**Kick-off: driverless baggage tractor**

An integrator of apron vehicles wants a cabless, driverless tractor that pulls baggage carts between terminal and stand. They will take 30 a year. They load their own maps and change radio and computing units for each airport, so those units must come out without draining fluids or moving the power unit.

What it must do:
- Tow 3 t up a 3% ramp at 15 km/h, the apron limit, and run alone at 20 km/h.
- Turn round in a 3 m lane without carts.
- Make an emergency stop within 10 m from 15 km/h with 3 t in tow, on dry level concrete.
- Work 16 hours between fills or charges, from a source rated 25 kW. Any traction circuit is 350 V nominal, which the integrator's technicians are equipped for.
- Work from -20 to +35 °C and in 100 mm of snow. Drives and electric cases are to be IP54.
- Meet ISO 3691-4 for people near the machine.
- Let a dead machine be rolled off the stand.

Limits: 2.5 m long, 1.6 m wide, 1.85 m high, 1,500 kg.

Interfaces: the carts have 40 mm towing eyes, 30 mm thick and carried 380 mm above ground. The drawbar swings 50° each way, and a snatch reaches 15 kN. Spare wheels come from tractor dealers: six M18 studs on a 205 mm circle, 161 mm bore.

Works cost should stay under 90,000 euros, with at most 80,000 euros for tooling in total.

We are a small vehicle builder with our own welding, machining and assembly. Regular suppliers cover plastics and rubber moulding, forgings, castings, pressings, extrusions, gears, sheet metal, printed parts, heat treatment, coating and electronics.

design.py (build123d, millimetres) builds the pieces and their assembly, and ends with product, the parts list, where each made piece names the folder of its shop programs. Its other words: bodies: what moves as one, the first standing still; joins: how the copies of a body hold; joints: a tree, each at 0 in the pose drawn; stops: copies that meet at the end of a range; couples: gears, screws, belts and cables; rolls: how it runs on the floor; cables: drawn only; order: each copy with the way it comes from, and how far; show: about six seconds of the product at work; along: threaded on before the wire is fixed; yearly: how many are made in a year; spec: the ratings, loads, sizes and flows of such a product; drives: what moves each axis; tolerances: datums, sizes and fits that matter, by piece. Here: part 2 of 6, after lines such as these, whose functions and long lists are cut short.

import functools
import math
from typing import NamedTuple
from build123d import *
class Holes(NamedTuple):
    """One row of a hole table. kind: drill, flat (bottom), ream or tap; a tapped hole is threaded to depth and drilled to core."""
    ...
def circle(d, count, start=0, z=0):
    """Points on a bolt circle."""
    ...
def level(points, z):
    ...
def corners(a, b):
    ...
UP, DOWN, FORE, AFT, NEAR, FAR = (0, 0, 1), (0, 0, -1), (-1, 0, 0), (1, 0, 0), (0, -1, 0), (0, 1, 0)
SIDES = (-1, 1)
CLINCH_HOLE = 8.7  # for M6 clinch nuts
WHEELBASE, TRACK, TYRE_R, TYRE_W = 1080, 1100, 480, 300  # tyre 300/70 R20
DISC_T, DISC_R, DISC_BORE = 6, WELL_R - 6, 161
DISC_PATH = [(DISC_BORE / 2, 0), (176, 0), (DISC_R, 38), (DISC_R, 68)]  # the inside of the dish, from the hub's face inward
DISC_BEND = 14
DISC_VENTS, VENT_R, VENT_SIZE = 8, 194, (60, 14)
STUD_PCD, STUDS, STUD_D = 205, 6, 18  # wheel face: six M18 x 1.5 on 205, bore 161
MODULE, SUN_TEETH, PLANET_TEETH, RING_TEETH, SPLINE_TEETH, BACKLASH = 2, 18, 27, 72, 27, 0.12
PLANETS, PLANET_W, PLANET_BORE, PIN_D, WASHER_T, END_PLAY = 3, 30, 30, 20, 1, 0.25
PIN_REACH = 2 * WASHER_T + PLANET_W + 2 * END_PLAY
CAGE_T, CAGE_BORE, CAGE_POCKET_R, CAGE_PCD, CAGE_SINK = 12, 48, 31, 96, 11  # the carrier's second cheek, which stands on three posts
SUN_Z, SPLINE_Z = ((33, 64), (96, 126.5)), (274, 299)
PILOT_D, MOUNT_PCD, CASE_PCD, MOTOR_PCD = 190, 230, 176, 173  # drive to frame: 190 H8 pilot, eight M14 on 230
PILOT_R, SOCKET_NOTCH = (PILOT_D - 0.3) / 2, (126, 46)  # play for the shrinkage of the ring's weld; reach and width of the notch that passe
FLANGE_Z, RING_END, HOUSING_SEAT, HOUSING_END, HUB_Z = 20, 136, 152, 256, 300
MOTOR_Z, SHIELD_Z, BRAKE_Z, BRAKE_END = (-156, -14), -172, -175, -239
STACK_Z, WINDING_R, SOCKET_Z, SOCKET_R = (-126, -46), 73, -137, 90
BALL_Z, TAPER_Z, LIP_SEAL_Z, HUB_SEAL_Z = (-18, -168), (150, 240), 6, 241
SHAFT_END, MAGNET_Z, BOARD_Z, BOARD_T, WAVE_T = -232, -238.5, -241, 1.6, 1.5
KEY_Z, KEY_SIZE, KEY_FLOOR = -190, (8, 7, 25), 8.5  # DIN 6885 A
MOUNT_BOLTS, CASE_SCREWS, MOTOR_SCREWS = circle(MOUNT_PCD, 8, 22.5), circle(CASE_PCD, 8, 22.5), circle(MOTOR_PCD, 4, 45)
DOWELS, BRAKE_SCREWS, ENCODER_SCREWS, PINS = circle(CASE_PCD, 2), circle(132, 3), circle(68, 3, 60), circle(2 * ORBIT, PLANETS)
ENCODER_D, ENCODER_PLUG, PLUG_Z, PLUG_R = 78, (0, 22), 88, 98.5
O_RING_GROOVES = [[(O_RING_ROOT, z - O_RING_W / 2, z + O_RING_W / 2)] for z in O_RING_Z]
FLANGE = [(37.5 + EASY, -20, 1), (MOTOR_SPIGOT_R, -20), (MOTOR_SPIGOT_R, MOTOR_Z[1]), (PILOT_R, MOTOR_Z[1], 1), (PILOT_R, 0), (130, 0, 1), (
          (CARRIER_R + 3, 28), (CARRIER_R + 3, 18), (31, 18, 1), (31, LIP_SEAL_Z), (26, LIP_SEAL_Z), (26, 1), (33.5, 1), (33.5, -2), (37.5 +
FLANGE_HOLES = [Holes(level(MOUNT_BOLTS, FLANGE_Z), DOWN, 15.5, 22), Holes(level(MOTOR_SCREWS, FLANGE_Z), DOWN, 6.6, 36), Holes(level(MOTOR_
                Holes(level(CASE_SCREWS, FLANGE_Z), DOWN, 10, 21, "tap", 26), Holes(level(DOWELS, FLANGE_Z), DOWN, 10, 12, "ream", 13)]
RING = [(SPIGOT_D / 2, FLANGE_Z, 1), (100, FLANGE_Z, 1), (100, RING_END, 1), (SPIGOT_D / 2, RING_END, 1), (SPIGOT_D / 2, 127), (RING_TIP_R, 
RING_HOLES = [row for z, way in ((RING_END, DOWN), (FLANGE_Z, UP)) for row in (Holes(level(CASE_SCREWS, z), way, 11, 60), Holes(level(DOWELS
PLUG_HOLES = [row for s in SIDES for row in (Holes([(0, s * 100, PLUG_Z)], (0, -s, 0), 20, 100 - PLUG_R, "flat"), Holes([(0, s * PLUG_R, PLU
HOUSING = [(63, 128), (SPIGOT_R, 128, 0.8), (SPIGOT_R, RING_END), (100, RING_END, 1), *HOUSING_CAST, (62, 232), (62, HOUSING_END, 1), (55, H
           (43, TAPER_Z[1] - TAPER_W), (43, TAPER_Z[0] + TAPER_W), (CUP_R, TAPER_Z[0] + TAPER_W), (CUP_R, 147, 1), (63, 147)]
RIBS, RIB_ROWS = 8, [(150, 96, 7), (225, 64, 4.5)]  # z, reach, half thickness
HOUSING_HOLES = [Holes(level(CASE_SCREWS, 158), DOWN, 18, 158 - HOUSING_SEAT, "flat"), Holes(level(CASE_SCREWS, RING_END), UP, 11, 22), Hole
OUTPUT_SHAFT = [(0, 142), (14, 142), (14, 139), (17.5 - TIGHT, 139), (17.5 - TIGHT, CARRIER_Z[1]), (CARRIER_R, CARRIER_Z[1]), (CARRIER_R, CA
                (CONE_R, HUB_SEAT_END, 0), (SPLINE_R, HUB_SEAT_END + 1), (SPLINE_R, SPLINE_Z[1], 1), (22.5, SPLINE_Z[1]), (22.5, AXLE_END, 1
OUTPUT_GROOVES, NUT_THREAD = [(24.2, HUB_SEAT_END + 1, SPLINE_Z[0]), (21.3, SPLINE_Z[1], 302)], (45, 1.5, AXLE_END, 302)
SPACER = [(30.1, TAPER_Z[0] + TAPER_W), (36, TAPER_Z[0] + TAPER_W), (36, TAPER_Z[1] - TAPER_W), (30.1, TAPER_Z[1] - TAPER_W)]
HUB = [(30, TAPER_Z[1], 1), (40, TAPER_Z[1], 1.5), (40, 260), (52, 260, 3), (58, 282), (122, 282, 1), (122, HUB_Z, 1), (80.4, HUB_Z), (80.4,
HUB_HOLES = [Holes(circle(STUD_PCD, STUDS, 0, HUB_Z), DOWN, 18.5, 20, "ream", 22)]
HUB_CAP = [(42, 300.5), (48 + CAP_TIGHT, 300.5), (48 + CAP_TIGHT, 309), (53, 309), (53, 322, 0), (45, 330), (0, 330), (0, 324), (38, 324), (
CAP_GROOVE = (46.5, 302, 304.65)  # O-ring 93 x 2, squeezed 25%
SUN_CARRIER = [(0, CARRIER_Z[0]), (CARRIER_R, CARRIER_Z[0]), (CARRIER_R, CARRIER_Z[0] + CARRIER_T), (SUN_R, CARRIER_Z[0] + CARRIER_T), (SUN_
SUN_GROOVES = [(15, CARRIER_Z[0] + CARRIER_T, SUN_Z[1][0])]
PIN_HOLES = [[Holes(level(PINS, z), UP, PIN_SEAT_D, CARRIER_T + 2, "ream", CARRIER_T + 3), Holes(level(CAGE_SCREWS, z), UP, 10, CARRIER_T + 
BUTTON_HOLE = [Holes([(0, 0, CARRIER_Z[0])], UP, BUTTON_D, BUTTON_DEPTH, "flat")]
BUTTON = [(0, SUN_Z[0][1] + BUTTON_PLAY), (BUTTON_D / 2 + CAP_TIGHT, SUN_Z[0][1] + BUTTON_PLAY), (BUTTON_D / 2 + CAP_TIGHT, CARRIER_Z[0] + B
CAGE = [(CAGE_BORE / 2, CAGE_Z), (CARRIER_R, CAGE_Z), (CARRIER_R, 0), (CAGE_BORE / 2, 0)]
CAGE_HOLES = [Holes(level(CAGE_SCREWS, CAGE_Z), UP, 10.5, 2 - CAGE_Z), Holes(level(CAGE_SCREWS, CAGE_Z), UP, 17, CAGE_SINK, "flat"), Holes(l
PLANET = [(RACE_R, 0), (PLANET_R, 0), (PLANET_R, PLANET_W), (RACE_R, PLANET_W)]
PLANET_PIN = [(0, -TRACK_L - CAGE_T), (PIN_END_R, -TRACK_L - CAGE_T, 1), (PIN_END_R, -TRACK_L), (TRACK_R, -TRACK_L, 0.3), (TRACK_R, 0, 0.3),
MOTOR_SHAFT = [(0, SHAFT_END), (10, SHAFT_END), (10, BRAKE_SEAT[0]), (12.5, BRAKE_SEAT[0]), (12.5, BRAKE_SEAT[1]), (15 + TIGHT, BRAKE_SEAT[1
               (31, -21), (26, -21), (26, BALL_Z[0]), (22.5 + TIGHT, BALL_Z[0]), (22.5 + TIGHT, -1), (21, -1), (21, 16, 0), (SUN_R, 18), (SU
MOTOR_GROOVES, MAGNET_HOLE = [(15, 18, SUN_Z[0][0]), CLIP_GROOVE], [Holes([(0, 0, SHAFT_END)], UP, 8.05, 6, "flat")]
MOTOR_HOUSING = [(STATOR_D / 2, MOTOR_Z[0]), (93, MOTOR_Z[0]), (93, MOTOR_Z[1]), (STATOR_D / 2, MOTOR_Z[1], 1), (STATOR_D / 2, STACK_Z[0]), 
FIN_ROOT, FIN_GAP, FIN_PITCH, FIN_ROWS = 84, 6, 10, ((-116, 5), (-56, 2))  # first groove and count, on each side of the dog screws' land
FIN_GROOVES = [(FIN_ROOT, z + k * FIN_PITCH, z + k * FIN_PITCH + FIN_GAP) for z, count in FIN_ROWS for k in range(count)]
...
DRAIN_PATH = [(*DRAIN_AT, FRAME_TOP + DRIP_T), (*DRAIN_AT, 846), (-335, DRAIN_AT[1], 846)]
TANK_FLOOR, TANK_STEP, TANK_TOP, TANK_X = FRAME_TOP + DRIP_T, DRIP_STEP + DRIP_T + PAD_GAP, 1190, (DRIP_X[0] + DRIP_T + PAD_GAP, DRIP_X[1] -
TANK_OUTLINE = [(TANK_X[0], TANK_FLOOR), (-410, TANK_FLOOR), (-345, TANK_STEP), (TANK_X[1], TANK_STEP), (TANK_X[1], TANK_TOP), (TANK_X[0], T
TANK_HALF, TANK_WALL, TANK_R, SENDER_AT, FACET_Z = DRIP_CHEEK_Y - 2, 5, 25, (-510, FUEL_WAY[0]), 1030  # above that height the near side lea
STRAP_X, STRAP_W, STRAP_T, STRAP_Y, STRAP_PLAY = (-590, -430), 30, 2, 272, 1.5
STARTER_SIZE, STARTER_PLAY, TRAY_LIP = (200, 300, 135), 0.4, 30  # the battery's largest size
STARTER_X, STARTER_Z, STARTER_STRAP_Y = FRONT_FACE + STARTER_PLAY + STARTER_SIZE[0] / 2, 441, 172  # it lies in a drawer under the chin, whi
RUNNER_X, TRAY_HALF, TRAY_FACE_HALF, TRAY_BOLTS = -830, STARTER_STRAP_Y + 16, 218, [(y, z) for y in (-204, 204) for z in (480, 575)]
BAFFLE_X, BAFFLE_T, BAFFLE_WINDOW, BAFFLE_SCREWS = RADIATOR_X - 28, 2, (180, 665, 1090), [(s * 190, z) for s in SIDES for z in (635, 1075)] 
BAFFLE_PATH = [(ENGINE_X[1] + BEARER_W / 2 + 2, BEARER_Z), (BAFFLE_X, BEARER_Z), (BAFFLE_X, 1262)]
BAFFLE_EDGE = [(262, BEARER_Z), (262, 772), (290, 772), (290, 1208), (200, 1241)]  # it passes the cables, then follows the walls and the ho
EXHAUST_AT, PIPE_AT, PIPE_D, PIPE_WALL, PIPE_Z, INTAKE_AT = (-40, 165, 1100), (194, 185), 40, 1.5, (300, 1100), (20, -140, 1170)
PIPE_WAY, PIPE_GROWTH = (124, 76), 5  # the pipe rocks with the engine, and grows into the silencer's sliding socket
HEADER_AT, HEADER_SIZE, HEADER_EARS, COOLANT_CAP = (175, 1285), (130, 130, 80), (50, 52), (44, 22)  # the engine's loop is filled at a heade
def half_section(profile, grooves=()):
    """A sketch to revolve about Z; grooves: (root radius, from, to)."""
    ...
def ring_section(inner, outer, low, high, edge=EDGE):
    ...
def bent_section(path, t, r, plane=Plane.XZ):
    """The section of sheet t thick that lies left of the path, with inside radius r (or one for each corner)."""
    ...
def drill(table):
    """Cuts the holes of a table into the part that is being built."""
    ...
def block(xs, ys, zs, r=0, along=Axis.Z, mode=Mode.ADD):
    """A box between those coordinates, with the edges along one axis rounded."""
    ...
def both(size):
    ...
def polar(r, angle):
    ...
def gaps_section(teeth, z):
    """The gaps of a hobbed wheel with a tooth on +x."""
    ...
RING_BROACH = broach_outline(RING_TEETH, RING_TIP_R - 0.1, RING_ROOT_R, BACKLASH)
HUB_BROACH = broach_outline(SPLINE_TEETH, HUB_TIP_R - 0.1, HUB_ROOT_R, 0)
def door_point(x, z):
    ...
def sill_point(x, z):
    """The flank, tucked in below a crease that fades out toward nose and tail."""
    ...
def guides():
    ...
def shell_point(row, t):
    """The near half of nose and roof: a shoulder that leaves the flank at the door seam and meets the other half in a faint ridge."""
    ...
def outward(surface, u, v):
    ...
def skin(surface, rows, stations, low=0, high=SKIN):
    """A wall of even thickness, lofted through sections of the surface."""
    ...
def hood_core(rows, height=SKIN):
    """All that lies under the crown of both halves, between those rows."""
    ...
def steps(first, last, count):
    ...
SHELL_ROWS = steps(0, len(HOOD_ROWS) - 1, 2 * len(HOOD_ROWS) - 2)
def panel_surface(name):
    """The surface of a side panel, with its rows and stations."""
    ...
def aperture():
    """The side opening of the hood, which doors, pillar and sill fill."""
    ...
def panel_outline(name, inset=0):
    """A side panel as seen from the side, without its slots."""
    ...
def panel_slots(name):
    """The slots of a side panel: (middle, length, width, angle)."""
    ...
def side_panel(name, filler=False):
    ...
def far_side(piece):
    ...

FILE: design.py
def crown_at(axis, value, rows):
    """The row at which the crown passes that x (axis 0) or z (axis 1)."""
    return min(steps(*rows, 400), key=lambda u: abs(tuple(Vector(guides()[0].geom_adaptor().Value(u)))[axis] - value))


def shell_holes(side=-1):
    """Air holes behind the grille, and cable ways to lamp bar and antennas."""
    table = []
    spots = [(y, 1, z, 50, (5, 11)) for y, z in AIR_HOLES] + [(y, 1, BAR_WAY_Z, 20, (11, 13)) for y in BAR_WAYS] + [(ANTENNA_WAY, 0, x, 16, (18, 23)) for x in (GNSS_X, DOME_X)]
    spots.append((NOSE_STOP_WAY, 1, NOSE_STOP_AT[1], 20, (10, 12)))
    for y, axis, value, d, rows in spots:
        p = shell_point(crown_at(axis, value, rows), 1)
        table.append(Holes([(p.X - 10, side * y, value) if axis else (value, side * y, p.Z + 15)], AFT if axis else DOWN, d, 45, "flat"))
    return table


@functools.cache
def make_left_hood_shell():
    with BuildPart() as part:
        add(skin(shell_point, SHELL_ROWS, SHOULDER))
        with BuildSketch(Plane.XZ.offset(CEMENT / 2)):
            with Locations((TAIL_X, CHIN_Z)):
                Rectangle(2000, 1200, align=(Align.MAX, Align.MIN))
            add(aperture(), mode=Mode.SUBTRACT)
        extrude(amount=500, mode=Mode.INTERSECT)
        add([Solid.make_cylinder(row.d / 2, row.depth, Plane(row.at[0], z_dir=row.way)) for row in shell_holes()], mode=Mode.SUBTRACT)
    return part.part


def make_right_hood_shell():
    return far_side(make_left_hood_shell())


def make_seam_tape():
    with BuildPart() as part:
        add(skin(shell_point, SHELL_ROWS, SHOULDER, -TAPE_T - BOND / 2, -BOND / 2))
        block((-1200, TAIL_X - 40), (-TAPE_W / 2, 0), (CHIN_Z + 10, 1700), mode=Mode.INTERSECT)
        add([Solid.make_cylinder(row.d / 2 + 1, row.depth, Plane(row.at[0], z_dir=row.way)) for row in shell_holes() if -row.at[0][1] < (TAPE_W + row.d) / 2], mode=Mode.SUBTRACT)
        mirror(about=Plane.XZ)
    return part.part


def make_left_front_door():
    return side_panel("front door")


def make_right_front_door():
    return far_side(side_panel("front door"))


def make_filler_panel():
    return side_panel("pillar", True)


def make_pillar_panel():
    return far_side(side_panel("pillar"))


def make_left_louvre_door():
    return side_panel("louvre door")


def make_right_louvre_door():
    return far_side(side_panel("louvre door"))


def make_left_sill():
    return side_panel("sill")


def make_right_sill():
    return far_side(side_panel("sill"))


def grip_screws(name):
    (x, z), length, _, angle = panel_slots(name)[0]
    return [(x + a, z + b) for a, b in (polar(s * (length / 2 - GRIP_SCREW_IN), math.radians(angle)) for s in SIDES)]


@functools.cache
def grip_cup(name):
    """It is bonded behind a door's grip slot, and its floor lies on the side frame."""
    middle, length, width, angle = panel_slots(name)[0]
    with BuildPart() as part:
        for wall, floor, inset, mode in ((GRIP_WALL, 0, 2.5, Mode.ADD), (0, GRIP_FLOOR, 5, Mode.SUBTRACT)):
            with BuildSketch(Plane.XZ.offset(FRAME_HALF + SIDE_T + floor)):
                with Locations(Pos(*middle) * Rot(0, 0, angle) * Pos(0, -GRIP_LIP / 2)):
                    RectangleRounded(length + 2 * wall, width + GRIP_LIP + 2 * wall, width / 2 + wall)
                add(panel_outline(name, inset), mode=Mode.INTERSECT)
            extrude(amount=70, mode=mode)
        add(skin(*panel_surface(name), -BOND, 60), mode=Mode.SUBTRACT)
        drill([Holes([(x, -FRAME_HALF - SIDE_T, z) for x, z in grip_screws(name)], NEAR, 7, GRIP_FLOOR + 1, "flat")])
    return part.part


def make_left_front_grip():
    return grip_cup("front door")


def make_right_front_grip():
    return far_side(grip_cup("front door"))


def make_left_louvre_grip():
    return grip_cup("louvre door")


def make_right_louvre_grip():
    return far_side(grip_cup("louvre door"))


def make_door_tongue():
    """Its bonded face is z = 0, and +x points down."""
    with BuildPart() as part:
        extrude(bent_section(TONGUE_PATH, TONGUE_T, TONGUE_T), amount=TONGUE_W / 2, both=True)
    return part.part


def grille_slots():
    count, pitch, width = GRILLE_SLOTS
    return [((s * 92, sum(GRILLE_Z) / 2 + pitch * (k - (count - 1) / 2)), 150, width, 0) for s in SIDES for k in range(count)]


def grille_sketch():
    with BuildSketch() as sketch:
        with Locations((0, sum(GRILLE_Z) / 2)):
            RectangleRounded(2 * GRILLE_HALF, GRILLE_Z[1] - GRILLE_Z[0], 40)
        for middle, length, width, _ in grille_slots():
            with Locations(middle):
                SlotOverall(length, width, mode=Mode.SUBTRACT)
    return sketch.face()


def make_grille():
    with BuildPart() as part:
        add(skin(shell_point, GRILLE_ROWS, SHOULDER[6:], SKIN + BOND, 2 * SKIN + BOND))
        extrude(Plane.YZ * grille_sketch(), amount=1200, dir=FORE, mode=Mode.INTERSECT)
        split(bisect_by=Plane.XZ)
        mirror(about=Plane.XZ)
    return part.part


def make_lamp_bar():
    with BuildPart() as part:
        with BuildSketch(Plane.XZ):
            Polygon(*LAMP_BAR[::-1], align=None)
        extrude(amount=BAR_HALF, both=True)
        block((-1110, -900), both(BAR_HALF), (1500, 1700), 14, mode=Mode.INTERSECT)
        add(hood_core(steps(10, 16, 12), SKIN + 1.2 * BOND), mode=Mode.SUBTRACT)
        for ys in (both(CAMERA_HALF + 0.3), *[sorted((s * (LAMP_Y - LAMP_W / 2 - 0.3), s * 200)) for s in SIDES]):
            block((BAR_FACE - 5, BAR_FLOOR), ys, (EYE_Z - EYE_H / 2 - 0.4, EYE_Z + EYE_H / 2), mode=Mode.SUBTRACT)
        drill([Holes([(BAR_FLOOR, s * y, BAR_WAY_Z + 2) for s in SIDES for y in BAR_WAYS], AFT, 19, 60), Holes(level(BAR_SCREWS, BAR_TOP), DOWN, 4.5, 15), Holes(level(BAR_SCREWS, BAR_TOP), DOWN, 8, 5, "flat")])
        x, z = NOSE_STOP_AT
        for s in SIDES:
            block((x - STOP_ROOM, -1000), sorted(s * y for y in (STOP_ROOM_Y, BAR_HALF - NOSE_STOP_WALL)), (1500, z + STOP_ROOM), mode=Mode.SUBTRACT)
            drill([Holes([(x, s * BAR_HALF, z)], (0, -s, 0), 22.8, NOSE_STOP_WALL + 1, "flat")])
        drill([Holes(level(BAR_COVER_SCREWS, BAR_FOOT), UP, 2.7, 13, "flat")])
    return part.part


def make_bar_cover():
    """It shuts the stop buttons' pockets from below; water runs out at its back edge."""
    (front, middle, ends), half = BAR_COVER_X, BAR_HALF - 4
    with BuildPart() as part:
        with BuildSketch() as sketch:
            with BuildLine():
                ThreePointArc((ends, -half), (middle, 0), (ends, half))
                Polyline((ends, half), (front, half), (front, -half), (ends, -half))
            make_face()
            fillet(sketch.vertices(), 6)
            with Locations(*BAR_COVER_SCREWS):
                Circle(2, mode=Mode.SUBTRACT)
        extrude(amount=BAR_COVER_T)
    return part.part


def make_roof_dome():
    with BuildPart() as part:
        for wall, mode in ((0, Mode.ADD), (PRINT_WALL, Mode.SUBTRACT)):
            with BuildSketch(Plane.XZ) as sketch:
                Polygon((0, 1490), (DOME_D / 2 + 2 - wall, 1490), (DOME_D / 2 - 2 - wall, DOME_TOP - wall), (0, DOME_TOP - wall), align=None)
                fillet(sketch.vertices().sort_by_distance((DOME_D, DOME_TOP))[0], 18 - wall)
            revolve(mode=mode)
        add(Pos(-DOME_X) * hood_core(steps(19.5, 22, 5), SKIN + BOND), mode=Mode.SUBTRACT)
    return part.part


def ridge_top(x):
    return RIDGE_TOP[0] + (RIDGE_TOP[1] - RIDGE_TOP[0]) * (x - RIDGE_X[0]) / (RIDGE_X[1] - RIDGE_X[0])


RIDGE_PLANE = Plane((GNSS_X, 0, ridge_top(GNSS_X)), x_dir=(RIDGE_X[1] - RIDGE_X[0], 0, RIDGE_TOP[1] - RIDGE_TOP[0]), z_dir=(RIDGE_TOP[0] - RIDGE_TOP[1], 0, RIDGE_X[1] - RIDGE_X[0]))


def make_antenna_cover():
    with BuildPart() as part:
        for wall, mode in ((0, Mode.ADD), (RIDGE_WALL, Mode.SUBTRACT)):
            with BuildSketch(RIDGE_PLANE.offset(-wall)):
                with Locations((sum(RIDGE_X) / 2 - GNSS_X, 0)):
                    RectangleRounded(RIDGE_X[1] - RIDGE_X[0] - 2 * wall, 2 * (RIDGE_HALF - wall), 45 - wall)
            extrude(amount=-48, mode=mode)
            if not wall:
                fillet(part.faces().sort_by(Axis.Z)[-1].edges(), 3)
        add(hood_core(steps(18, 21, 6), SKIN + BOND), mode=Mode.SUBTRACT)
    return part.part


def make_filler_ring():
    outside, bore, height = RING_SIZE
    with BuildPart() as part:
        seat = Plane(door_point(*FILLER_AT), z_dir=outward(door_point, *FILLER_AT))
        section = half_section([(bore / 2, 0, 0), (outside / 2, 0, 0), (outside / 2, SKIN + height, 5), (bore / 2, SKIN + height, 2)])
        revolve(seat.location * section, Axis(seat.origin, seat.z_dir))
        add(skin(*panel_surface("pillar"), -10, SKIN + BOND), mode=Mode.SUBTRACT)
    return part.part


def make_filler_neck():
    """z = 0 is its mouth."""
    with BuildPart() as part:
        revolve(half_section(FILLER, [NECK_GROOVE]))
        drill(NECK_HOLES)
    return part.part


def hanging(at, way):
    """The place of a piece whose +z points that way and whose +x points down."""
    return Plane(at, x_dir=Vector(DOWN) + Vector(way) * Vector(way).Z, z_dir=way).location


FILLER_WAY = Vector(NEAR).rotate(Axis.X, -FILLER_TILT)
FILLER_MOUTH = door_point(FILLER_AT[0], FILLER_Z) + Vector(NEAR) * SKIN + FILLER_WAY * FILLER_OUT
NECK, NECK_SEAT = hanging(FILLER_MOUTH, FILLER_WAY), FILLER_MOUTH + FILLER_WAY * NECK_FLANGE_Z
TANK_MOUTH = FILLER_MOUTH + FILLER_WAY * FILLER_WAY.dot(Vector(0, -TANK_HALF, FACET_Z) - FILLER_MOUTH)


def neck_height(y):
    return FILLER_MOUTH.Z + (y - FILLER_MOUTH.Y) * FILLER_WAY.Z / FILLER_WAY.Y


def bracket_path():
    """The filler bracket lies on the side frame, and is bent out square to the neck."""
    up = FILLER_WAY.rotate(Axis.X, -90)
    knee, foot = NECK_SEAT + up * ((-FRAME_HALF - SIDE_T - SHEET_T - NECK_SEAT.Y) / up.Y), NECK_SEAT - up * 50
    return [(knee.Y, knee.Z + 30), (knee.Y, knee.Z), (foot.Y, foot.Z)]


def make_filler_bracket():
    with BuildPart() as part:
        extrude(bent_section(bracket_path(), SHEET_T, SHEET_BEND, Plane.YZ.offset(FILLER_AT[0])), amount=50, both=True)
        drill([Holes([(NECK * Pos(p)).position for p in level(places, NECK_FLANGE_Z)], -FILLER_WAY, d, SHEET_T + 1, "flat") for places, d in (([(0, 0)], FILLER_HOSE_D + 3), (NECK_SCREWS, CLINCH_HOLE))])
    return part.part


@functools.cache
def sockets():
    """For each piece of the near side, where its snap sockets are bonded: (point, inward way)."""
    spots = {"shell": [(shell_point, *s) for s in SHELL_SOCKETS]}
    spots |= {name: [(sill_point if name == "sill" else door_point, *s) for s in places] for name, places in PANEL_SOCKETS.items()}
    return {name: [(surface(u, v) - outward(surface, u, v) * BOND / 2, -outward(surface, u, v)) for surface, u, v in places] for name, places in spots.items()}


def slides_on(kind, p):
    """The hood's sockets, and the lower ones of a door, come down over their balls."""
    return kind == "shell" or kind in TONGUE_X and p.Z < PILLAR_Z


def tongues(name):
    """Where a near door's tongues are bonded: (point, inward way)."""
    places = [(x, DOOR_Z + SEAM / 2 - RAKE * x + TONGUE_UP) for x in TONGUE_X[name]]
    return [(door_point(*p) - outward(door_point, *p) * 0.75 * BOND, -outward(door_point, *p)) for p in places]


def balls():
    return [p + way * BALL_DEPTH for places in sockets().values() for p, way in places]


# ---- Wheel drive: made pieces


def make_drive_flange():
    with BuildPart() as part:
        revolve(half_section(FLANGE, O_RING_GROOVES[0]))
        drill(FLANGE_HOLES)
    return part.part


def make_ring_gear():
    with BuildPart() as part:
        revolve(half_section(RING))
        with BuildSketch(Plane.XY.offset(FLANGE_Z)):
            Polygon(*RING_BROACH, align=None)
        extrude(amount=RING_END - FLANGE_Z, mode=Mode.SUBTRACT)
        drill(RING_HOLES + PLUG_HOLES)
    return part.part


def housing_ribs():
    """The cast ribs between the hub housing's screws."""
    rib = Solid.make_loft([Wire.make_polygon([(60, -half, z), (reach, -half, z), (reach, half, z), (60, half, z)]) for z, reach, half in RIB_ROWS], ruled=True)
    return [Rot(0, 0, 360 * k / RIBS) * rib for k in range(RIBS)]


def make_hub_housing():
    with BuildPart() as part:
        add(housing_ribs())
        revolve(half_section(HOUSING, O_RING_GROOVES[1]))
        drill(HOUSING_HOLES)
    return part.part


def make_output_shaft():
    with BuildPart() as part:
        revolve(half_section(OUTPUT_SHAFT, OUTPUT_GROOVES))
        extrude(gaps_section(SPLINE_TEETH, SPLINE_Z[0]), amount=SPLINE_Z[1] - SPLINE_Z[0], dir=UP, mode=Mode.SUBTRACT)
        drill(PIN_HOLES[1])
    return part.part


def make_hub():
    with BuildPart() as part:
        revolve(half_section(HUB))
        with BuildSketch(Plane.XY.offset(TAPER_Z[1])):
            Polygon(*HUB_BROACH, align=None)
        extrude(amount=HUB_Z - TAPER_Z[1], mode=Mode.SUBTRACT)
        drill(HUB_HOLES)
    return part.part


def make_hub_cap():
    with BuildPart() as part:
        revolve(half_section(HUB_CAP, [CAP_GROOVE]))
    return part.part


def make_sun_carrier():
    with BuildPart() as part:
        revolve(half_section(SUN_CARRIER, SUN_GROOVES))
        extrude(gaps_section(SUN_TEETH, SUN_Z[1][0]), amount=SUN_Z[1][1] - SUN_Z[1][0], dir=UP, mode=Mode.SUBTRACT)
        drill(PIN_HOLES[0] + BUTTON_HOLE)
    return part.part


def make_carrier_cheek():
    with BuildPart() as part:
        revolve(half_section(CAGE))
        with BuildSketch():
            with Locations(*PINS):
                Circle(CAGE_POCKET_R)
        extrude(amount=-PIN_REACH, mode=Mode.SUBTRACT)
        drill(CAGE_HOLES)
    return part.part


def make_thrust_button():
    with BuildPart() as part:
        revolve(half_section(BUTTON))
    return part.part


def make_bearing_spacer():
    with BuildPart() as part:
        revolve(half_section(SPACER))
    return part.part


def make_planet():
    with BuildPart() as part:
        revolve(half_section(PLANET))
        extrude(gaps_section(PLANET_TEETH, 0), amount=PLANET_W, dir=UP, mode=Mode.SUBTRACT)
    return part.part


def make_planet_pin():
    with BuildPart() as part:
        revolve(half_section(PLANET_PIN))
    return part.part


def make_thrust_washer():
    with BuildPart() as part:
        with BuildSketch():
            Circle(19)
            Circle(PIN_D / 2 + 0.25, mode=Mode.SUBTRACT)
        extrude(amount=WASHER_T)
    return part.part


def make_motor_shaft():
    with BuildPart() as part:
        revolve(half_section(MOTOR_SHAFT, MOTOR_GROOVES))
        extrude(gaps_section(SUN_TEETH, SUN_Z[0][0]), amount=SUN_Z[0][1] - SUN_Z[0][0], dir=UP, mode=Mode.SUBTRACT)
        with BuildSketch(Plane.YZ.offset(KEY_FLOOR)):
            with Locations((0, KEY_Z)):
                SlotOverall(KEY_SIZE[2], KEY_SIZE[0], rotation=90)
        extrude(amount=KEY_SIZE[1], mode=Mode.SUBTRACT)
        drill(MAGNET_HOLE)
    return part.part


def make_motor_housing():
    with BuildPart() as part:
        revolve(half_section(MOTOR_HOUSING, FIN_GROOVES))
        block((-100, -SOCKET_R), both(30), (MOTOR_Z[0], FIN_ROWS[0][0]), mode=Mode.SUBTRACT)  # the socket's seat
        drill(MOTOR_HOLES + SOCKET_HOLES + DOG_TAPS)
    return part.part


def make_end_shield():
    with BuildPart() as part:
        revolve(half_section(END_SHIELD))
        drill(SHIELD_HOLES)
    return part.part


def make_end_cover():
    with BuildPart() as part:
        revolve(bent_section(COVER_PATH[::-1], COVER_T, COVER_BENDS[::-1]))
        drill(COVER_HOLES)
    return part.part


def make_encoder_board():
    with BuildPart() as part:
        with BuildSketch():
            Circle(ENCODER_D / 2)
            with Locations(*level(ENCODER_SCREWS, 0)):
                Circle(1.6, mode=Mode.SUBTRACT)
        extrude(amount=BOARD_T)
    return part.part


def disc_vents():
    return [(p[:2], *VENT_SIZE, 90 + 360 * (k + 0.5) / DISC_VENTS) for k, p in enumerate(circle(2 * VENT_R, DISC_VENTS, 180 / DISC_VENTS))]


DISC_HOLES = [Holes(circle(STUD_PCD, STUDS, 0, -DISC_T), UP, STUD_D + 1, DISC_T + 2)]


def make_wheel_disc():
    with BuildPart() as part:
        revolve(bent_section(DISC_PATH[::-1], DISC_T, DISC_BEND))
        drill(DISC_HOLES)
        with BuildSketch(Plane.XY.offset(-DISC_T)):
            for middle, length, width, angle in disc_vents():
                with Locations(middle):
                    SlotOverall(length, width, rotation=angle)
        extrude(amount=50, mode=Mode.SUBTRACT)
    return part.part

# ---- Frame and hitch


def wall(near):
    with BuildPart() as part:
        with BuildSketch() as sketch:
            Polygon(*WALL_OUTLINE, align=None)
            fillet(sketch.vertices().filter_by(lambda v: v.X < REAR_X), 20)
            fillet(sketch.vertices().sort_by_distance((REAR_X + REAR_T, TAIL_Z))[0], SHEET_BEND + 1)
            with Locations(*[(s * WHEELBASE / 2, TYRE_R) for s in SIDES]):
                Circle(PILOT_D / 2 + 2, mode=Mode.SUBTRACT)
                with Locations(*MOUNT_BOLTS):
                    Circle(8, mode=Mode.SUBTRACT)
            with Locations(*[(s * (WHEELBASE + SOCKET_NOTCH[0]) / 2, TYRE_R) for s in SIDES]):
                RectangleRounded(*SOCKET_NOTCH, 6, mode=Mode.SUBTRACT)
            with Locations(ACCESS_AT):
                Circle(ACCESS_D / 2, mode=Mode.SUBTRACT)
            if near:
                with Locations(POST_AT):
                    Circle(5.5, mode=Mode.SUBTRACT)
            for d, places in ((9, FOOT_BOLTS), (TOW_EYE_D, [TOW_EYE_AT]), (6.6, DECK_SCREWS + NOSE_SCREWS), (6.6, [(x, CLEAT_SCREW_Z[not near]) for x in CLEAT_X])):
                with Locations(*places):
                    Circle(d / 2, mode=Mode.SUBTRACT)
        extrude(amount=FRAME_T)
        drill(wall_taps(near))
    return part.part


def wall_taps(near):
    table = [Holes([(ACCESS_AT[0] + x, ACCESS_AT[1] + z, FRAME_T) for x, z, _ in ACCESS_SCREWS], DOWN, 6, FRAME_T + 2, "tap", FRAME_T + 5)]
    return table + [Holes([(*EARTH_AT, FRAME_T)], DOWN, 10, FRAME_T + 3, "tap", FRAME_T + 6)] * near


def make_left_frame_wall():
    return wall(True)


def make_right_frame_wall():
    return wall(False)


DRIVE_RING = [(PILOT_D / 2, 0, 1), (DRIVE_RING_D / 2, 0, 0), (DRIVE_RING_D / 2, DRIVE_RING_T, 0), (PILOT_D / 2, DRIVE_RING_T, 1)]


def socket_notch():
    with BuildSketch() as sketch:
        with Locations((-SOCKET_NOTCH[0] / 2, 0)):
            RectangleRounded(*SOCKET_NOTCH, 6)
    return sketch.sketch


def make_drive_ring():
    with BuildPart() as part:
        revolve(half_section(DRIVE_RING))
        extrude(socket_notch(), amount=DRIVE_RING_T, mode=Mode.SUBTRACT)
        drill(RING_TAPS)
    return part.part


def make_belly_pan():
    with BuildPart() as part:
        extrude(bent_section(PAN_PATH, PAN_T, PAN_BEND), amount=INSIDE, both=True)
        with BuildSketch(Plane.XY.offset(PAN_Z)):
            with Locations((DRAIN_X, 0)):
                SlotOverall(*DRAIN_WAY, rotation=90)  # passes a socket and the engine's oil at the rear, drains the front
            with Locations((SCANNER_LEAD_X, 0)):
                Circle(8)
            with Locations((HATCH_X, 0)):
                RectangleRounded(*HATCH_SIZE, 30)  # reaches the motors' plugs, brakes and encoders
                with Locations(*HATCH_SCREWS):
                    Circle(CLINCH_HOLE / 2)
        extrude(amount=PAN_T, mode=Mode.SUBTRACT)
        top, foot = (Vector(x, 0, z) for x, z in PAN_PATH[1:3])
        count, pitch, width, length = PAN_VENTS
        with BuildSketch(Plane((top + foot) / 2, x_dir=foot - top, z_dir=(foot - top).cross(Vector(FAR)))):
            with Locations((0, PIPE_AT[1])):
                SlotOverall(*PIPE_WAY)  # passes the exhaust at the rear, the tank's drain and vent at the front
            with Locations((0, PAN_VENT_Y)):
                with GridLocations(0, pitch, 1, count):
                    SlotOverall(length, width)
        extrude(amount=PAN_T + 1, both=True, mode=Mode.SUBTRACT)
    return part.part


def make_belly_hatch():
    return plate_with_holes([size + 2 * HATCH_LAP for size in HATCH_SIZE], SHEET_T, HATCH_SCREWS, 7, 12)


def make_axle_web():
    low, high = PAN_Z + PAN_T, BEARER_Z - BEARER_T
    with BuildPart() as part:
        with BuildSketch() as sketch:
            with Locations((0, (low + high) / 2)):
                Rectangle(2 * INSIDE, high - low)
            chamfer(sketch.vertices().group_by(Axis.Y)[0], WEB_SNIPE)  # clears the pan's welds, and drains
            with Locations(*[(y, TYRE_R) for y in both(BLOWER_Y)]):
                Circle(BLOWER_WAY / 2, mode=Mode.SUBTRACT)
        extrude(amount=PAN_T)
        drill(WEB_TAPS)
    return part.part


WEB_TAPS = [Holes(level(BLOWER_SCREWS, PAN_T), DOWN, 4, PAN_T + 2, "tap", PAN_T + 4)]
TRAY_TAPS = [Holes([(FRONT_FACE, *p) for p in TRAY_BOLTS], AFT, 8, PAN_T + 3, "tap", PAN_T + 6)]


def make_front_plate():
    half, z = APRON_ROOTS[0]
    with BuildPart() as part:
        extrude(bent_section(FRONT_PATH, PAN_T, PAN_BEND), amount=INSIDE, both=True)
        with BuildSketch(Plane.YZ.offset(APRON_X)):
            for s in SIDES:
                Polygon(*[(s * APRON_HALF, APRON_Z), (s * half, APRON_Z), (s * half, z)][::s], align=None)
        extrude(amount=PAN_T, mode=Mode.SUBTRACT)
        block((FRONT_X, FRONT_FACE + PAN_T), both(TRAY_HALF + 1), (STARTER_Z - PAN_T - 0.5, FRAME_TOP), 1.5, Axis.X, Mode.SUBTRACT)  # the drawer's opening
        for x, d, places in ((APRON_X, 6.6, SCANNER_SCREWS), (APRON_X, SCANNER_WAY, [(0, SCANNER_Z)]), (FRONT_FACE, 22.5, [RELEASE_AT])):
            drill([Holes([(x, *p) for p in places], AFT, d, PAN_T + 1, "flat")])
        drill(TRAY_TAPS)
    return part.part


REAR_Z = (FRAME_BOTTOM, TAIL_Z - SHEET_BEND - 1)
REAR_HOLES = [Holes(level(TAIL_SCREWS, REAR_T), DOWN, 6, REAR_T + 2, "tap", REAR_T + 5), Holes(level(SCANNER_SCREWS, REAR_T), DOWN, 6.6, REAR_T + 2)]


def make_rear_plate():
    with BuildPart() as part:
        with BuildSketch():
            with Locations((0, sum(REAR_Z) / 2)):
                Rectangle(2 * INSIDE, REAR_Z[1] - REAR_Z[0])
            half, root = APRON_ROOTS[1]
            Polygon((-APRON_HALF, APRON_Z), (APRON_HALF, APRON_Z), (half, root), (-half, root), align=None)
            for d, places in ((17.5, [(y, TOW_Z + z) for y, z in JAW_BOLTS]), (SCANNER_WAY, [(0, SCANNER_Z)])):
                with Locations(*places):
                    Circle(d / 2, mode=Mode.SUBTRACT)
            count, pitch, width, length = REAR_VENTS
            with Locations(*[(0, z) for z in REAR_VENT_Z]):
                with GridLocations(pitch, 0, count, 1):
                    SlotOverall(length, width, rotation=90, mode=Mode.SUBTRACT)
        extrude(amount=REAR_T)
        drill(REAR_HOLES)
    return part.part


def make_bearer():
    with BuildPart() as part:
        block(both(BEARER_W / 2), both(INSIDE), (-BEARER_T, 0))
        drill(BEARER_TAPS)
    return part.part


def make_front_axle_lid():
    front, rear = FRONT_LID_X
    with BuildPart() as part:
        with BuildSketch():
            with Locations(((front + rear) / 2, 0)):
                Rectangle(rear - front, 2 * INSIDE)
            with Locations(*[(rear, y) for y in both(INSIDE)]):
                Circle(LID_SCALLOP, mode=Mode.SUBTRACT)
        extrude(amount=PAN_T)
    return part.part


def make_rear_axle_lid():
    (front, rear), wall_x, plate_y = REAR_LID_X, REAR_X - LID_ARM_SEAMS[0], INSIDE - LID_ARM_SEAMS[1]
    half = [(REAR_X, plate_y), (REAR_X, INSIDE), (wall_x, INSIDE), (rear, INSIDE - wall_x + rear), (rear, REAR_LID_HALF), (front, REAR_LID_HALF)]
    with BuildPart() as part:
        with BuildSketch() as sketch:
            Polygon((REAR_X - plate_y, 0), *half, *[(x, -y) for x, y in half[::-1]], align=None)
            fillet(sketch.vertices().filter_by(lambda v: abs(v.Y) < REAR_LID_HALF / 2), LID_ARM_R)
            chamfer([sketch.vertices().sort_by_distance((REAR_X, y))[0] for y in both(INSIDE)], LID_ARM_SNIPE)  # clears the rear plate's welds
            with Locations(*[(RADIATOR_X, y) for y in (-BEARER_Y, 0, BEARER_Y)]):
                Circle(LID_WAY / 2, mode=Mode.SUBTRACT)
        extrude(amount=PAN_T)
    return part.part


def make_pack_keeper():
    with BuildPart() as part:
        revolve(half_section(KEEPER))
    return part.part


def make_jaw_back():
    with BuildPart() as part:
        with BuildSketch():
            RectangleRounded(*JAW_BACK, 16)
            with Locations(*JAW_BOLTS):
                Circle(8.75, mode=Mode.SUBTRACT)
        extrude(amount=JAW_T)
    return part.part


def make_jaw_plate():
    with BuildPart() as part:
        with BuildSketch() as sketch:
            Polygon((JAW_X - TOW_X, -JAW_HALF), (28, -JAW_HALF), (52, -40), (52, 40), (28, JAW_HALF), (JAW_X - TOW_X, JAW_HALF), align=None)
            fillet(sketch.vertices().filter_by(lambda v: v.X > 0), 16)
            Circle(TOW_PIN_D / 2 + 0.75, mode=Mode.SUBTRACT)
        extrude(amount=JAW_T)
    return part.part


def make_jaw_cheek():
    with BuildPart() as part:
        block((0, CHEEK_L), both(JAW_GAP / 2), (0, JAW_T))
    return part.part


def make_tow_pin():
    with BuildPart() as part:
        revolve(half_section(TOW_PIN, TOW_GROOVES))
        drill(CLIP_HOLE)
    return part.part


def make_access_cap():
    with BuildPart() as part:
        revolve(bent_section(ACCESS_PATH[::-1], ACCESS_T, ACCESS_BENDS[::-1]))
        drill(ACCESS_HOLES)
    return part.part


ACCESS_HOLES = [Holes(level(ACCESS_SCREWS, ACCESS_PATH[-1][1]), DOWN, 6.6, 4)]
TAIL_STOPS = [(STOP_AT[0], y) for y in both(STOP_AT[1])]


def make_tail_cover():
    count, pitch, width = TAIL_VENTS
    with BuildPart() as part:
        extrude(bent_section(TAIL_PATH, TAIL_T, SHEET_BEND), amount=FRAME_HALF, both=True)
        with BuildSketch(Plane.YZ.offset(TAIL_PATH[0][0])):
            for s in SIDES:
                Polygon(*[(s * 150, 951), (s * 301, 880), (s * 301, 951)][::s], align=None)
            with Locations((0, 898)):
                with GridLocations(pitch, 0, count, 1):
                    SlotOverall(60, width, rotation=90)
        extrude(amount=TAIL_T, mode=Mode.SUBTRACT)
        with BuildSketch(Plane.XY.offset(TAIL_Z)):
            with Locations((TAIL_VENT_X, 0)):
                with GridLocations(0, pitch, 1, count):
                    SlotOverall(90, width)
        extrude(amount=TAIL_T, mode=Mode.SUBTRACT)
        drill([Holes(level([*TAIL_STOPS, ISOLATOR_AT], TAIL_Z), UP, 22.5, 5), Holes([(REAR_X + REAR_T, y, z) for y, z in TAIL_SCREWS], AFT, 6.6, 5)])
    return part.part


# ---- Cage, shelves and what they carry


def make_side_frame():
    with BuildPart() as part:
        with BuildSketch() as sketch:
            add(aperture())
            offset(amount=BAND_OUT)
            with Locations((-1000, FRAME_TOP - 5)):
                Rectangle(1560, 700, align=(Align.MIN, Align.MIN), mode=Mode.INTERSECT)
            for name in ("front door", "louvre door"):
                window = panel_outline(name, BAND_IN)
                add(window.fillet_2d(14, [v for v in window.vertices() if v.Y < 1200 or v.X > -600 and v.X < -50]), mode=Mode.SUBTRACT)
            with Locations(*[(x, z + 15) for x, z in FOOT_BOLTS[1:]]):
                RectangleRounded(90, 70, 12)
            Polygon((-964, 800), (-900, 800), (-810, 850), (-810, 900), (-940, 960), (-964, 960), align=None)
            with Locations(*[(p.X, p.Z) for p in balls()]):
                Circle(16)
            with Locations(*[(x, 932) for x in range(-740, 400, 190)]):
                SlotOverall(140, 30, mode=Mode.SUBTRACT)
            for d, places in ((9, FOOT_BOLTS), (6.6, SHELF_SCREWS + BULKHEAD_SCREWS + BRACKET_SCREWS + HOSE_CLEATS), (RADAR_WAY, beside_radars(RADAR_PLUG)), (84, [(FILLER_AT[0], neck_height(-FRAME_HALF - SIDE_T / 2))])):
                with Locations(*places):
                    Circle(d / 2, mode=Mode.SUBTRACT)
        extrude(amount=SIDE_T)
        drill(stud_taps())
    return part.part


def beside_radars(reach):
    """The places on a side frame that far to each side of a radar's middle."""
    return [(x + a, z + b) for x, z, slant in RADAR_AT for a, b in (polar(s * reach, math.radians(slant)) for s in SIDES)]


def stud_taps():
    return [Holes([(p.X, p.Z, SIDE_T) for p in balls()], DOWN, 8, SIDE_T + 3, "tap", SIDE_T + 6), Holes(level(GRIP_SCREWS + beside_radars(RADAR_EAR), SIDE_T), DOWN, 6, SIDE_T + 2, "tap", SIDE_T + 5)]


GRIP_SCREWS = [p for name in TONGUE_X for p in grip_screws(name)]


def bent_bar(points, radius, d, wall):
    """A tube along those points."""
    with BuildPart() as part:
        with BuildLine() as path:
            FilletPolyline(*points, radius=radius)
        with BuildSketch(Plane(points[0], z_dir=Vector(points[1]) - Vector(points[0]))):
            Circle(d / 2)
            Circle(d / 2 - wall, mode=Mode.SUBTRACT)
        sweep(path=path.wire())
    return part.part


BOW_HALF = FRAME_HALF - BOW_D / 2
BOW_PATH = [(0, -BOW_HALF, 0), (0, -BOW_HALF, BOW_LEG + BOW_BEND), (0, BOW_HALF, BOW_LEG + BOW_BEND), (0, BOW_HALF, 0)]


def make_roof_bow():
    return bent_bar(BOW_PATH, BOW_BEND, BOW_D, BOW_WALL)


DECK_PATH, SHELF_PATH = ([(half, top - 50), (half, top), (-half, top), (-half, top - 50)] for half, top in ((INSIDE, FRAME_TOP), (FRAME_HALF, SHELF_Z)))


def tray(xs, path, top):
    """A sheet with both sides bent down, into the part that is being built."""
    extrude(bent_section(path, SHEET_T, SHEET_BEND, Plane.YZ.offset(xs[0])), amount=xs[1] - xs[0], dir=AFT)
    drill([Holes([(WAY_X, y, top) for y in WAY_Y], DOWN, WAY_D, 5), Holes(level(PLATE_SCREWS, top), DOWN, 6.6, 5)])


def clinch_holes(places, half):
    return [Holes([(x, s * half, z) for x, z in places], (0, -s, 0), CLINCH_HOLE, 5) for s in SIDES]


STRAP_SCREWS = [(x, s * STRAP_Y) for x in STRAP_X for s in SIDES]
UNIT_SCREWS, CASE_FOOT_SCREWS = ([(at[0] + x, at[1] + y) for at, places in units for x, y in places] for units in (SHELF_UNITS, [(CASE_AT, CASE_FEET)]))


def make_deck():
    with BuildPart() as part:
        tray(DECK_X, DECK_PATH, FRAME_TOP)
        drill(clinch_holes(DECK_SCREWS, INSIDE) + [Holes(level(STRAP_SCREWS, FRAME_TOP), DOWN, CLINCH_HOLE, 5)])
        block((DRAIN_AT[0] - DRAIN_D, DECK_X[1] + DRAIN_D), [DRAIN_AT[1] + y for y in both(DRAIN_D)], (FRAME_TOP - SHEET_T, FRAME_TOP), 8, mode=Mode.SUBTRACT)  # passes the tray's drain
    return part.part


def make_shelf():
    with BuildPart() as part:
        tray(SHELF_X, SHELF_PATH, SHELF_Z)
        drill(clinch_holes(SHELF_SCREWS, FRAME_HALF) + [Holes(level(UNIT_SCREWS, SHELF_Z), DOWN, CLINCH_HOLE, 5), Holes(level(CASE_FOOT_SCREWS, SHELF_Z), DOWN, 6.6, 5)])
        drill([Holes(level(places, SHELF_Z), DOWN, d, 5) for d, places in ((16, [(TUBE_X, y) for y in INVERTER_Y[::3]]), (GROMMET_D, [TAIL_WAY]), (FUSE_WAY, [FUSE_AT]))])
    return part.part


BULKHEAD_PATH, BRACKET_PATH, NOSE_PATH = ([(x + flange, half), (x, half), (x, -half), (x + flange, -half)] for x, half, flange in ((BULKHEAD_X, FRAME_HALF, 46), (BRACKET_X, FRAME_HALF, 55), (FRONT_FACE, INSIDE, 46)))
SHUT_OFF_SCREWS = [(BULKHEAD_X, SHUT_OFF_AT[0] + y, SHUT_OFF_AT[1]) for y in both(SHUT_OFF_EAR)]
HEADER_SCREWS = [(BULKHEAD_X, HEADER_AT[0] + y, HEADER_AT[1] + z) for y, z in corners(*HEADER_EARS)]
NOSE_RADAR_SCREWS, NOSE_RADAR_PLUGS = ([(FRONT_FACE, y, NOSE_RADAR_Z) for y in both(reach)] for reach in (RADAR_EAR, RADAR_PLUG))


def cross_panel(path, zs, flange_zs, screws):
    """An upright sheet between the side frames or the walls, with short flanges bent aft, into the part that is being built."""
    extrude(bent_section(path, SHEET_T, SHEET_BEND, Plane.XY.offset(zs[0])), amount=zs[1] - zs[0], dir=UP)
    for s in SIDES:
        for notch in ((zs[0] - 1, flange_zs[0]), (flange_zs[1], zs[1] + 1)):
            if notch[1] - notch[0] > 1:
                block((path[1][0] - 1, path[0][0] + 1), sorted((s * 250, s * 310)), notch, mode=Mode.SUBTRACT)
    drill(clinch_holes(screws, path[0][1]))


def make_heat_bulkhead():
    with BuildPart() as part:
        cross_panel(BULKHEAD_PATH, BULKHEAD_Z, (1080, 1340), BULKHEAD_SCREWS)
        drill([Holes([(BULKHEAD_X, *FUEL_WAY)], AFT, GROMMET_D, 5), Holes([(BULKHEAD_X, *SHUT_OFF_AT)], AFT, 18, 5), Holes(SHUT_OFF_SCREWS + HEADER_SCREWS, AFT, CLINCH_HOLE, 5)])
    return part.part


def make_cooler_bracket():
    with BuildPart() as part:
        cross_panel(BRACKET_PATH, BRACKET_Z, (BRACKET_Z[0], 1335), BRACKET_SCREWS)
        drill([Holes([(BRACKET_X, 0, COOLER_Z)], AFT, COOLER_FAN, 5), Holes([(BRACKET_X, y, COOLER_Z + z) for y, z in COOLER_SCREWS], AFT, 6.6, 5)])
    return part.part


def make_nose_plate():
    with BuildPart() as part:
        cross_panel(NOSE_PATH, NOSE_Z, NOSE_Z, NOSE_SCREWS)
        drill([Holes(NOSE_RADAR_SCREWS, AFT, CLINCH_HOLE, 5), Holes(NOSE_RADAR_PLUGS, AFT, RADAR_WAY, 5)])
    return part.part


def tube_path(x):
    """The cooling tube runs behind each inverter."""
    low, high = TUBE_TURNS
    return [(x, INVERTER_Y[k], z) for k, z in ((0, TUBE_END), (0, low), (1, low), (1, high), (2, high), (2, low), (3, low), (3, TUBE_END))]


TUBE_X, TUBE_BEND, GROOVE_W = PLATE_X + PLATE_T - TUBE_D / 2 - 0.5, 45, TUBE_D + 0.1  # the tube is pressed home in a round groove, on 0.05 of filled epoxy of 2 W/mK: 2 K at 1.55 kW
INVERTER_SCREWS = [(y + a, INVERTER_Z + b) for y in INVERTER_Y for a, b in INVERTER_EARS]
CONVERTER_SCREWS = [(s * CONVERTER_Y + a, CONVERTER_Z + b) for s in SIDES for a, b in CONVERTER_EARS]
PLATE_FRONT = [Holes([(PLATE_X, y, z) for y, z in INVERTER_SCREWS], AFT, 6, PLATE_T + 2, "tap", PLATE_T + 5)]
PLATE_BACK = [Holes([(PLATE_X + PLATE_T, y, z) for y, z in CONVERTER_SCREWS], FORE, 6, PLATE_T + 2, "tap", PLATE_T + 5)]
PLATE_EDGES = [Holes(level(PLATE_SCREWS, z), way, 6, 16, "tap", 20) for z, way in ((FRAME_TOP, UP), (FRAME_TOP + PLATE_H, DOWN))]


def tube_line():
    with BuildLine() as line:
        FilletPolyline(*[p[1:] for p in tube_path(0)], radius=TUBE_BEND)
    return line.wire()


def make_cold_plate():
    with BuildPart() as part:
        block((PLATE_X, PLATE_X + PLATE_T), both(PLATE_HALF), (FRAME_TOP, FRAME_TOP + PLATE_H))
        with BuildSketch(Plane(tube_path(TUBE_X)[0])):
            with Locations((PLATE_T / 2, 0)):
                SlotCenterToCenter(PLATE_T, GROOVE_W)
        sweep(path=Plane.YZ.offset(TUBE_X) * tube_line(), mode=Mode.SUBTRACT)
        drill(PLATE_FRONT + PLATE_BACK + PLATE_EDGES)
    return part.part


def make_cooling_tube():
    return bent_bar(tube_path(0), TUBE_BEND, TUBE_D, TUBE_WALL)


def tank_body(inset):
    with BuildPart() as part:
        with BuildSketch(Plane.XZ) as sketch:
            Polygon(*TANK_OUTLINE, align=None)
            fillet(sketch.vertices(), TANK_R + 10)
            offset(amount=-inset)
        extrude(amount=TANK_HALF - inset, both=True)
        split(bisect_by=Plane(TANK_MOUTH - FILLER_WAY * inset, z_dir=-FILLER_WAY))
        fillet([edge for face in part.faces() if abs(face.normal_at().Y) > 0.5 for edge in face.edges()], TANK_R - inset)
    return part.part


TANK_HOLES = [Holes([tuple(TANK_MOUTH)], tuple(-FILLER_WAY), SPIGOT_SEAT_D, 12, "flat"), Holes([(*SENDER_AT, TANK_TOP)], DOWN, 50, 12, "flat")]


def make_fuel_tank():
    with BuildPart() as part:
        add(tank_body(0))
        add(tank_body(TANK_WALL), mode=Mode.SUBTRACT)
        drill(TANK_HOLES)
    return part.part


def make_tank_tray():
    with BuildPart() as part:
        extrude(bent_section(DRIP_PATH, DRIP_T, DRIP_T), amount=DRIP_HALF, both=True)
        for x in STRAP_X:
            block((x - STRAP_W / 2, x + STRAP_W / 2), both(STRAP_Y + 16), (FRAME_TOP, TANK_FLOOR), 4)  # ears under the straps' feet
        drill([Holes(level(STRAP_SCREWS, FRAME_TOP), UP, 6.6, DRIP_T + 1), Holes([(*DRAIN_AT, FRAME_TOP)], UP, DRAIN_D + 0.2, DRIP_T + 1)])
    return part.part


def make_tray_cheek():
    """A side of the tank's tray; it rises in front to brace the screen."""
    (front, top), rear = DRIP_PATH[0], DRIP_X[1]
    with BuildPart() as part:
        with BuildSketch() as sketch:
            Polygon(*DRIP_PATH[:-1], (rear, DRIP_RIM), (front + 60, DRIP_RIM), (front + 20, top), align=None)
            add(bent_section(DRIP_PATH, DRIP_T, DRIP_T, Plane.XY), mode=Mode.SUBTRACT)
        extrude(sketch.faces().sort_by(SortBy.AREA)[-1], amount=DRIP_T, dir=UP)
    return part.part


def make_drain_pipe():
    return bent_bar(DRAIN_PATH, DRAIN_BEND, DRAIN_D, DRAIN_WALL)


TANK_STRAP, BATTERY_STRAP = ([(-reach, 0), (-half, 0), (-half, height), (half, height), (half, 0), (reach, 0)]
                             for half, height, reach in ((DRIP_CHEEK_Y + DRIP_T + STRAP_PLAY, TANK_TOP - TANK_FLOOR + PAD_GAP, STRAP_Y + 16), (STARTER_SIZE[1] / 2 + STARTER_PLAY, STARTER_SIZE[2] + PAD_GAP, TRAY_HALF)))
TRAY_FACE, TRAY_BACK, TRAY_FLOOR = FRONT_FACE - PAN_T, STARTER_X + STARTER_SIZE[0] / 2 + STARTER_PLAY + PAN_T, STARTER_Z - PAN_T
TRAY_PATH = [(TRAY_FACE, FRONT_TOP), (TRAY_FACE, TRAY_FLOOR), (TRAY_BACK, TRAY_FLOOR), (TRAY_BACK, STARTER_Z + TRAY_LIP)]
STRAP_TAPS = [Holes([(STARTER_X, y, STARTER_Z) for y in both(STARTER_STRAP_Y)], DOWN, 6, PAN_T + 2, "tap", PAN_T + 5)]


def strap(path, t, hole_y):
    with BuildPart() as part:
        extrude(bent_section(path, t, t, Plane.YZ), amount=STRAP_W / 2, both=True)
        drill([Holes([(0, s * hole_y, 0) for s in SIDES], UP, 6.6, t + 1)])
    return part.part


def make_tank_strap():
    return strap(TANK_STRAP, STRAP_T, STRAP_Y)


def make_battery_strap():
    return strap(BATTERY_STRAP, SHEET_T, STARTER_STRAP_Y)


def make_battery_tray():
    """A drawer, whose face shuts the opening in the front plate."""
    with BuildPart() as part:
        extrude(bent_section(TRAY_PATH, PAN_T, PAN_BEND), amount=TRAY_HALF, both=True)
        block((TRAY_FACE, FRONT_FACE), both(TRAY_FACE_HALF), (STARTER_Z + 20, FRONT_TOP), 8, Axis.X)
        drill([Holes([(FRONT_FACE, *p) for p in TRAY_BOLTS], FORE, 9, PAN_T + 1), *STRAP_TAPS])
    return part.part


def make_radiator_baffle():
    """It keeps the fan's hot air from coming back round the core."""
    half, foot, top = BAFFLE_WINDOW
    with BuildPart() as part:
        extrude(bent_section(BAFFLE_PATH, BAFFLE_T, BAFFLE_T), amount=INSIDE, both=True)
        with BuildSketch(Plane.YZ.offset(BAFFLE_X)):
            Polygon(*BAFFLE_EDGE, (0, BAFFLE_PATH[-1][1]), *[(-y, z) for y, z in BAFFLE_EDGE[::-1]], align=None)
            with Locations((0, (foot + top) / 2)):
                RectangleRounded(2 * half, top - foot, 12, mode=Mode.SUBTRACT)
            with Locations(*BAFFLE_SCREWS):
                Circle(3.3, mode=Mode.SUBTRACT)
        extrude(amount=-100, mode=Mode.INTERSECT)
    return part.part


CASE_TOP_HOLES = [Holes(level(CASE_POSTS, CASE_SIZE[2]), DOWN, 4, 11, "tap", 14), Holes(level(BOARD_POSTS, CASE_FLOOR + POST_H), DOWN, 3, 8, "tap", 10.5)]
CASE_BOTTOM_HOLES = [Holes(level(CASE_FEET, 0), UP, 6, 10.5, "tap", 13)]
LID_TAPS = [Holes(level(CASE_SOCKETS, LID_T), DOWN, 16, LID_T + 3, "tap", LID_T + 6, 1.5)]
POCKET_R, PAD_SIZE = 7, (28, 35)


def case_pocket(deep):
    """The pocket of the controller case, above its board pads or between them."""
    length, width = (size - 2 * CASE_WALL for size in CASE_SIZE[:2])
    notch = PAD_SIZE if deep else (10, 10)
    with BuildSketch() as sketch:
        Rectangle(length, width)
        with Locations(*corners(length / 2, width / 2)):
            Rectangle(2 * notch[0], 2 * notch[1], mode=Mode.SUBTRACT)
        fillet(sketch.vertices().filter_by(lambda v: abs(v.X) > length / 2 - 1 or abs(v.Y) > width / 2 - 1), POCKET_R)
    return sketch.face()


def make_controller_case():
    with BuildPart() as part:
        block(both(CASE_SIZE[0] / 2), both(CASE_SIZE[1] / 2), (0, CASE_SIZE[2]))
        extrude(Pos(0, 0, CASE_FLOOR + POST_H) * case_pocket(False), amount=CASE_SIZE[2], dir=UP, mode=Mode.SUBTRACT)
        extrude(Pos(0, 0, CASE_FLOOR) * case_pocket(True), amount=POST_H, dir=UP, mode=Mode.SUBTRACT)
        drill(CASE_TOP_HOLES + CASE_BOTTOM_HOLES)
    return part.part


def plate_with_holes(size, t, places, d, r=2):
    with BuildPart() as part:
        with BuildSketch():
            RectangleRounded(*size, r)
            with Locations(*places):
                Circle(d / 2, mode=Mode.SUBTRACT)
        extrude(amount=t)
    return part.part


def make_controller_lid():
    with BuildPart() as part:
        add(plate_with_holes(CASE_SIZE[:2], LID_T, CASE_POSTS, 4.5))
        drill(LID_TAPS)
    return part.part


def make_lid_gasket():
    with BuildPart() as part:
        add(plate_with_holes(CASE_SIZE[:2], GASKET_T, CASE_POSTS, SPACER_D))
        extrude(case_pocket(False), amount=GASKET_T, dir=UP, mode=Mode.SUBTRACT)
    return part.part


def make_controller_board():
    return plate_with_holes(CONTROL_BOARD, BOARD_T, BOARD_POSTS, 3.2)


def make_exhaust_pipe():
    with BuildPart() as part:
        revolve(ring_section(PIPE_D / 2 - PIPE_WALL, PIPE_D / 2, *PIPE_Z, 0))
    return part.part
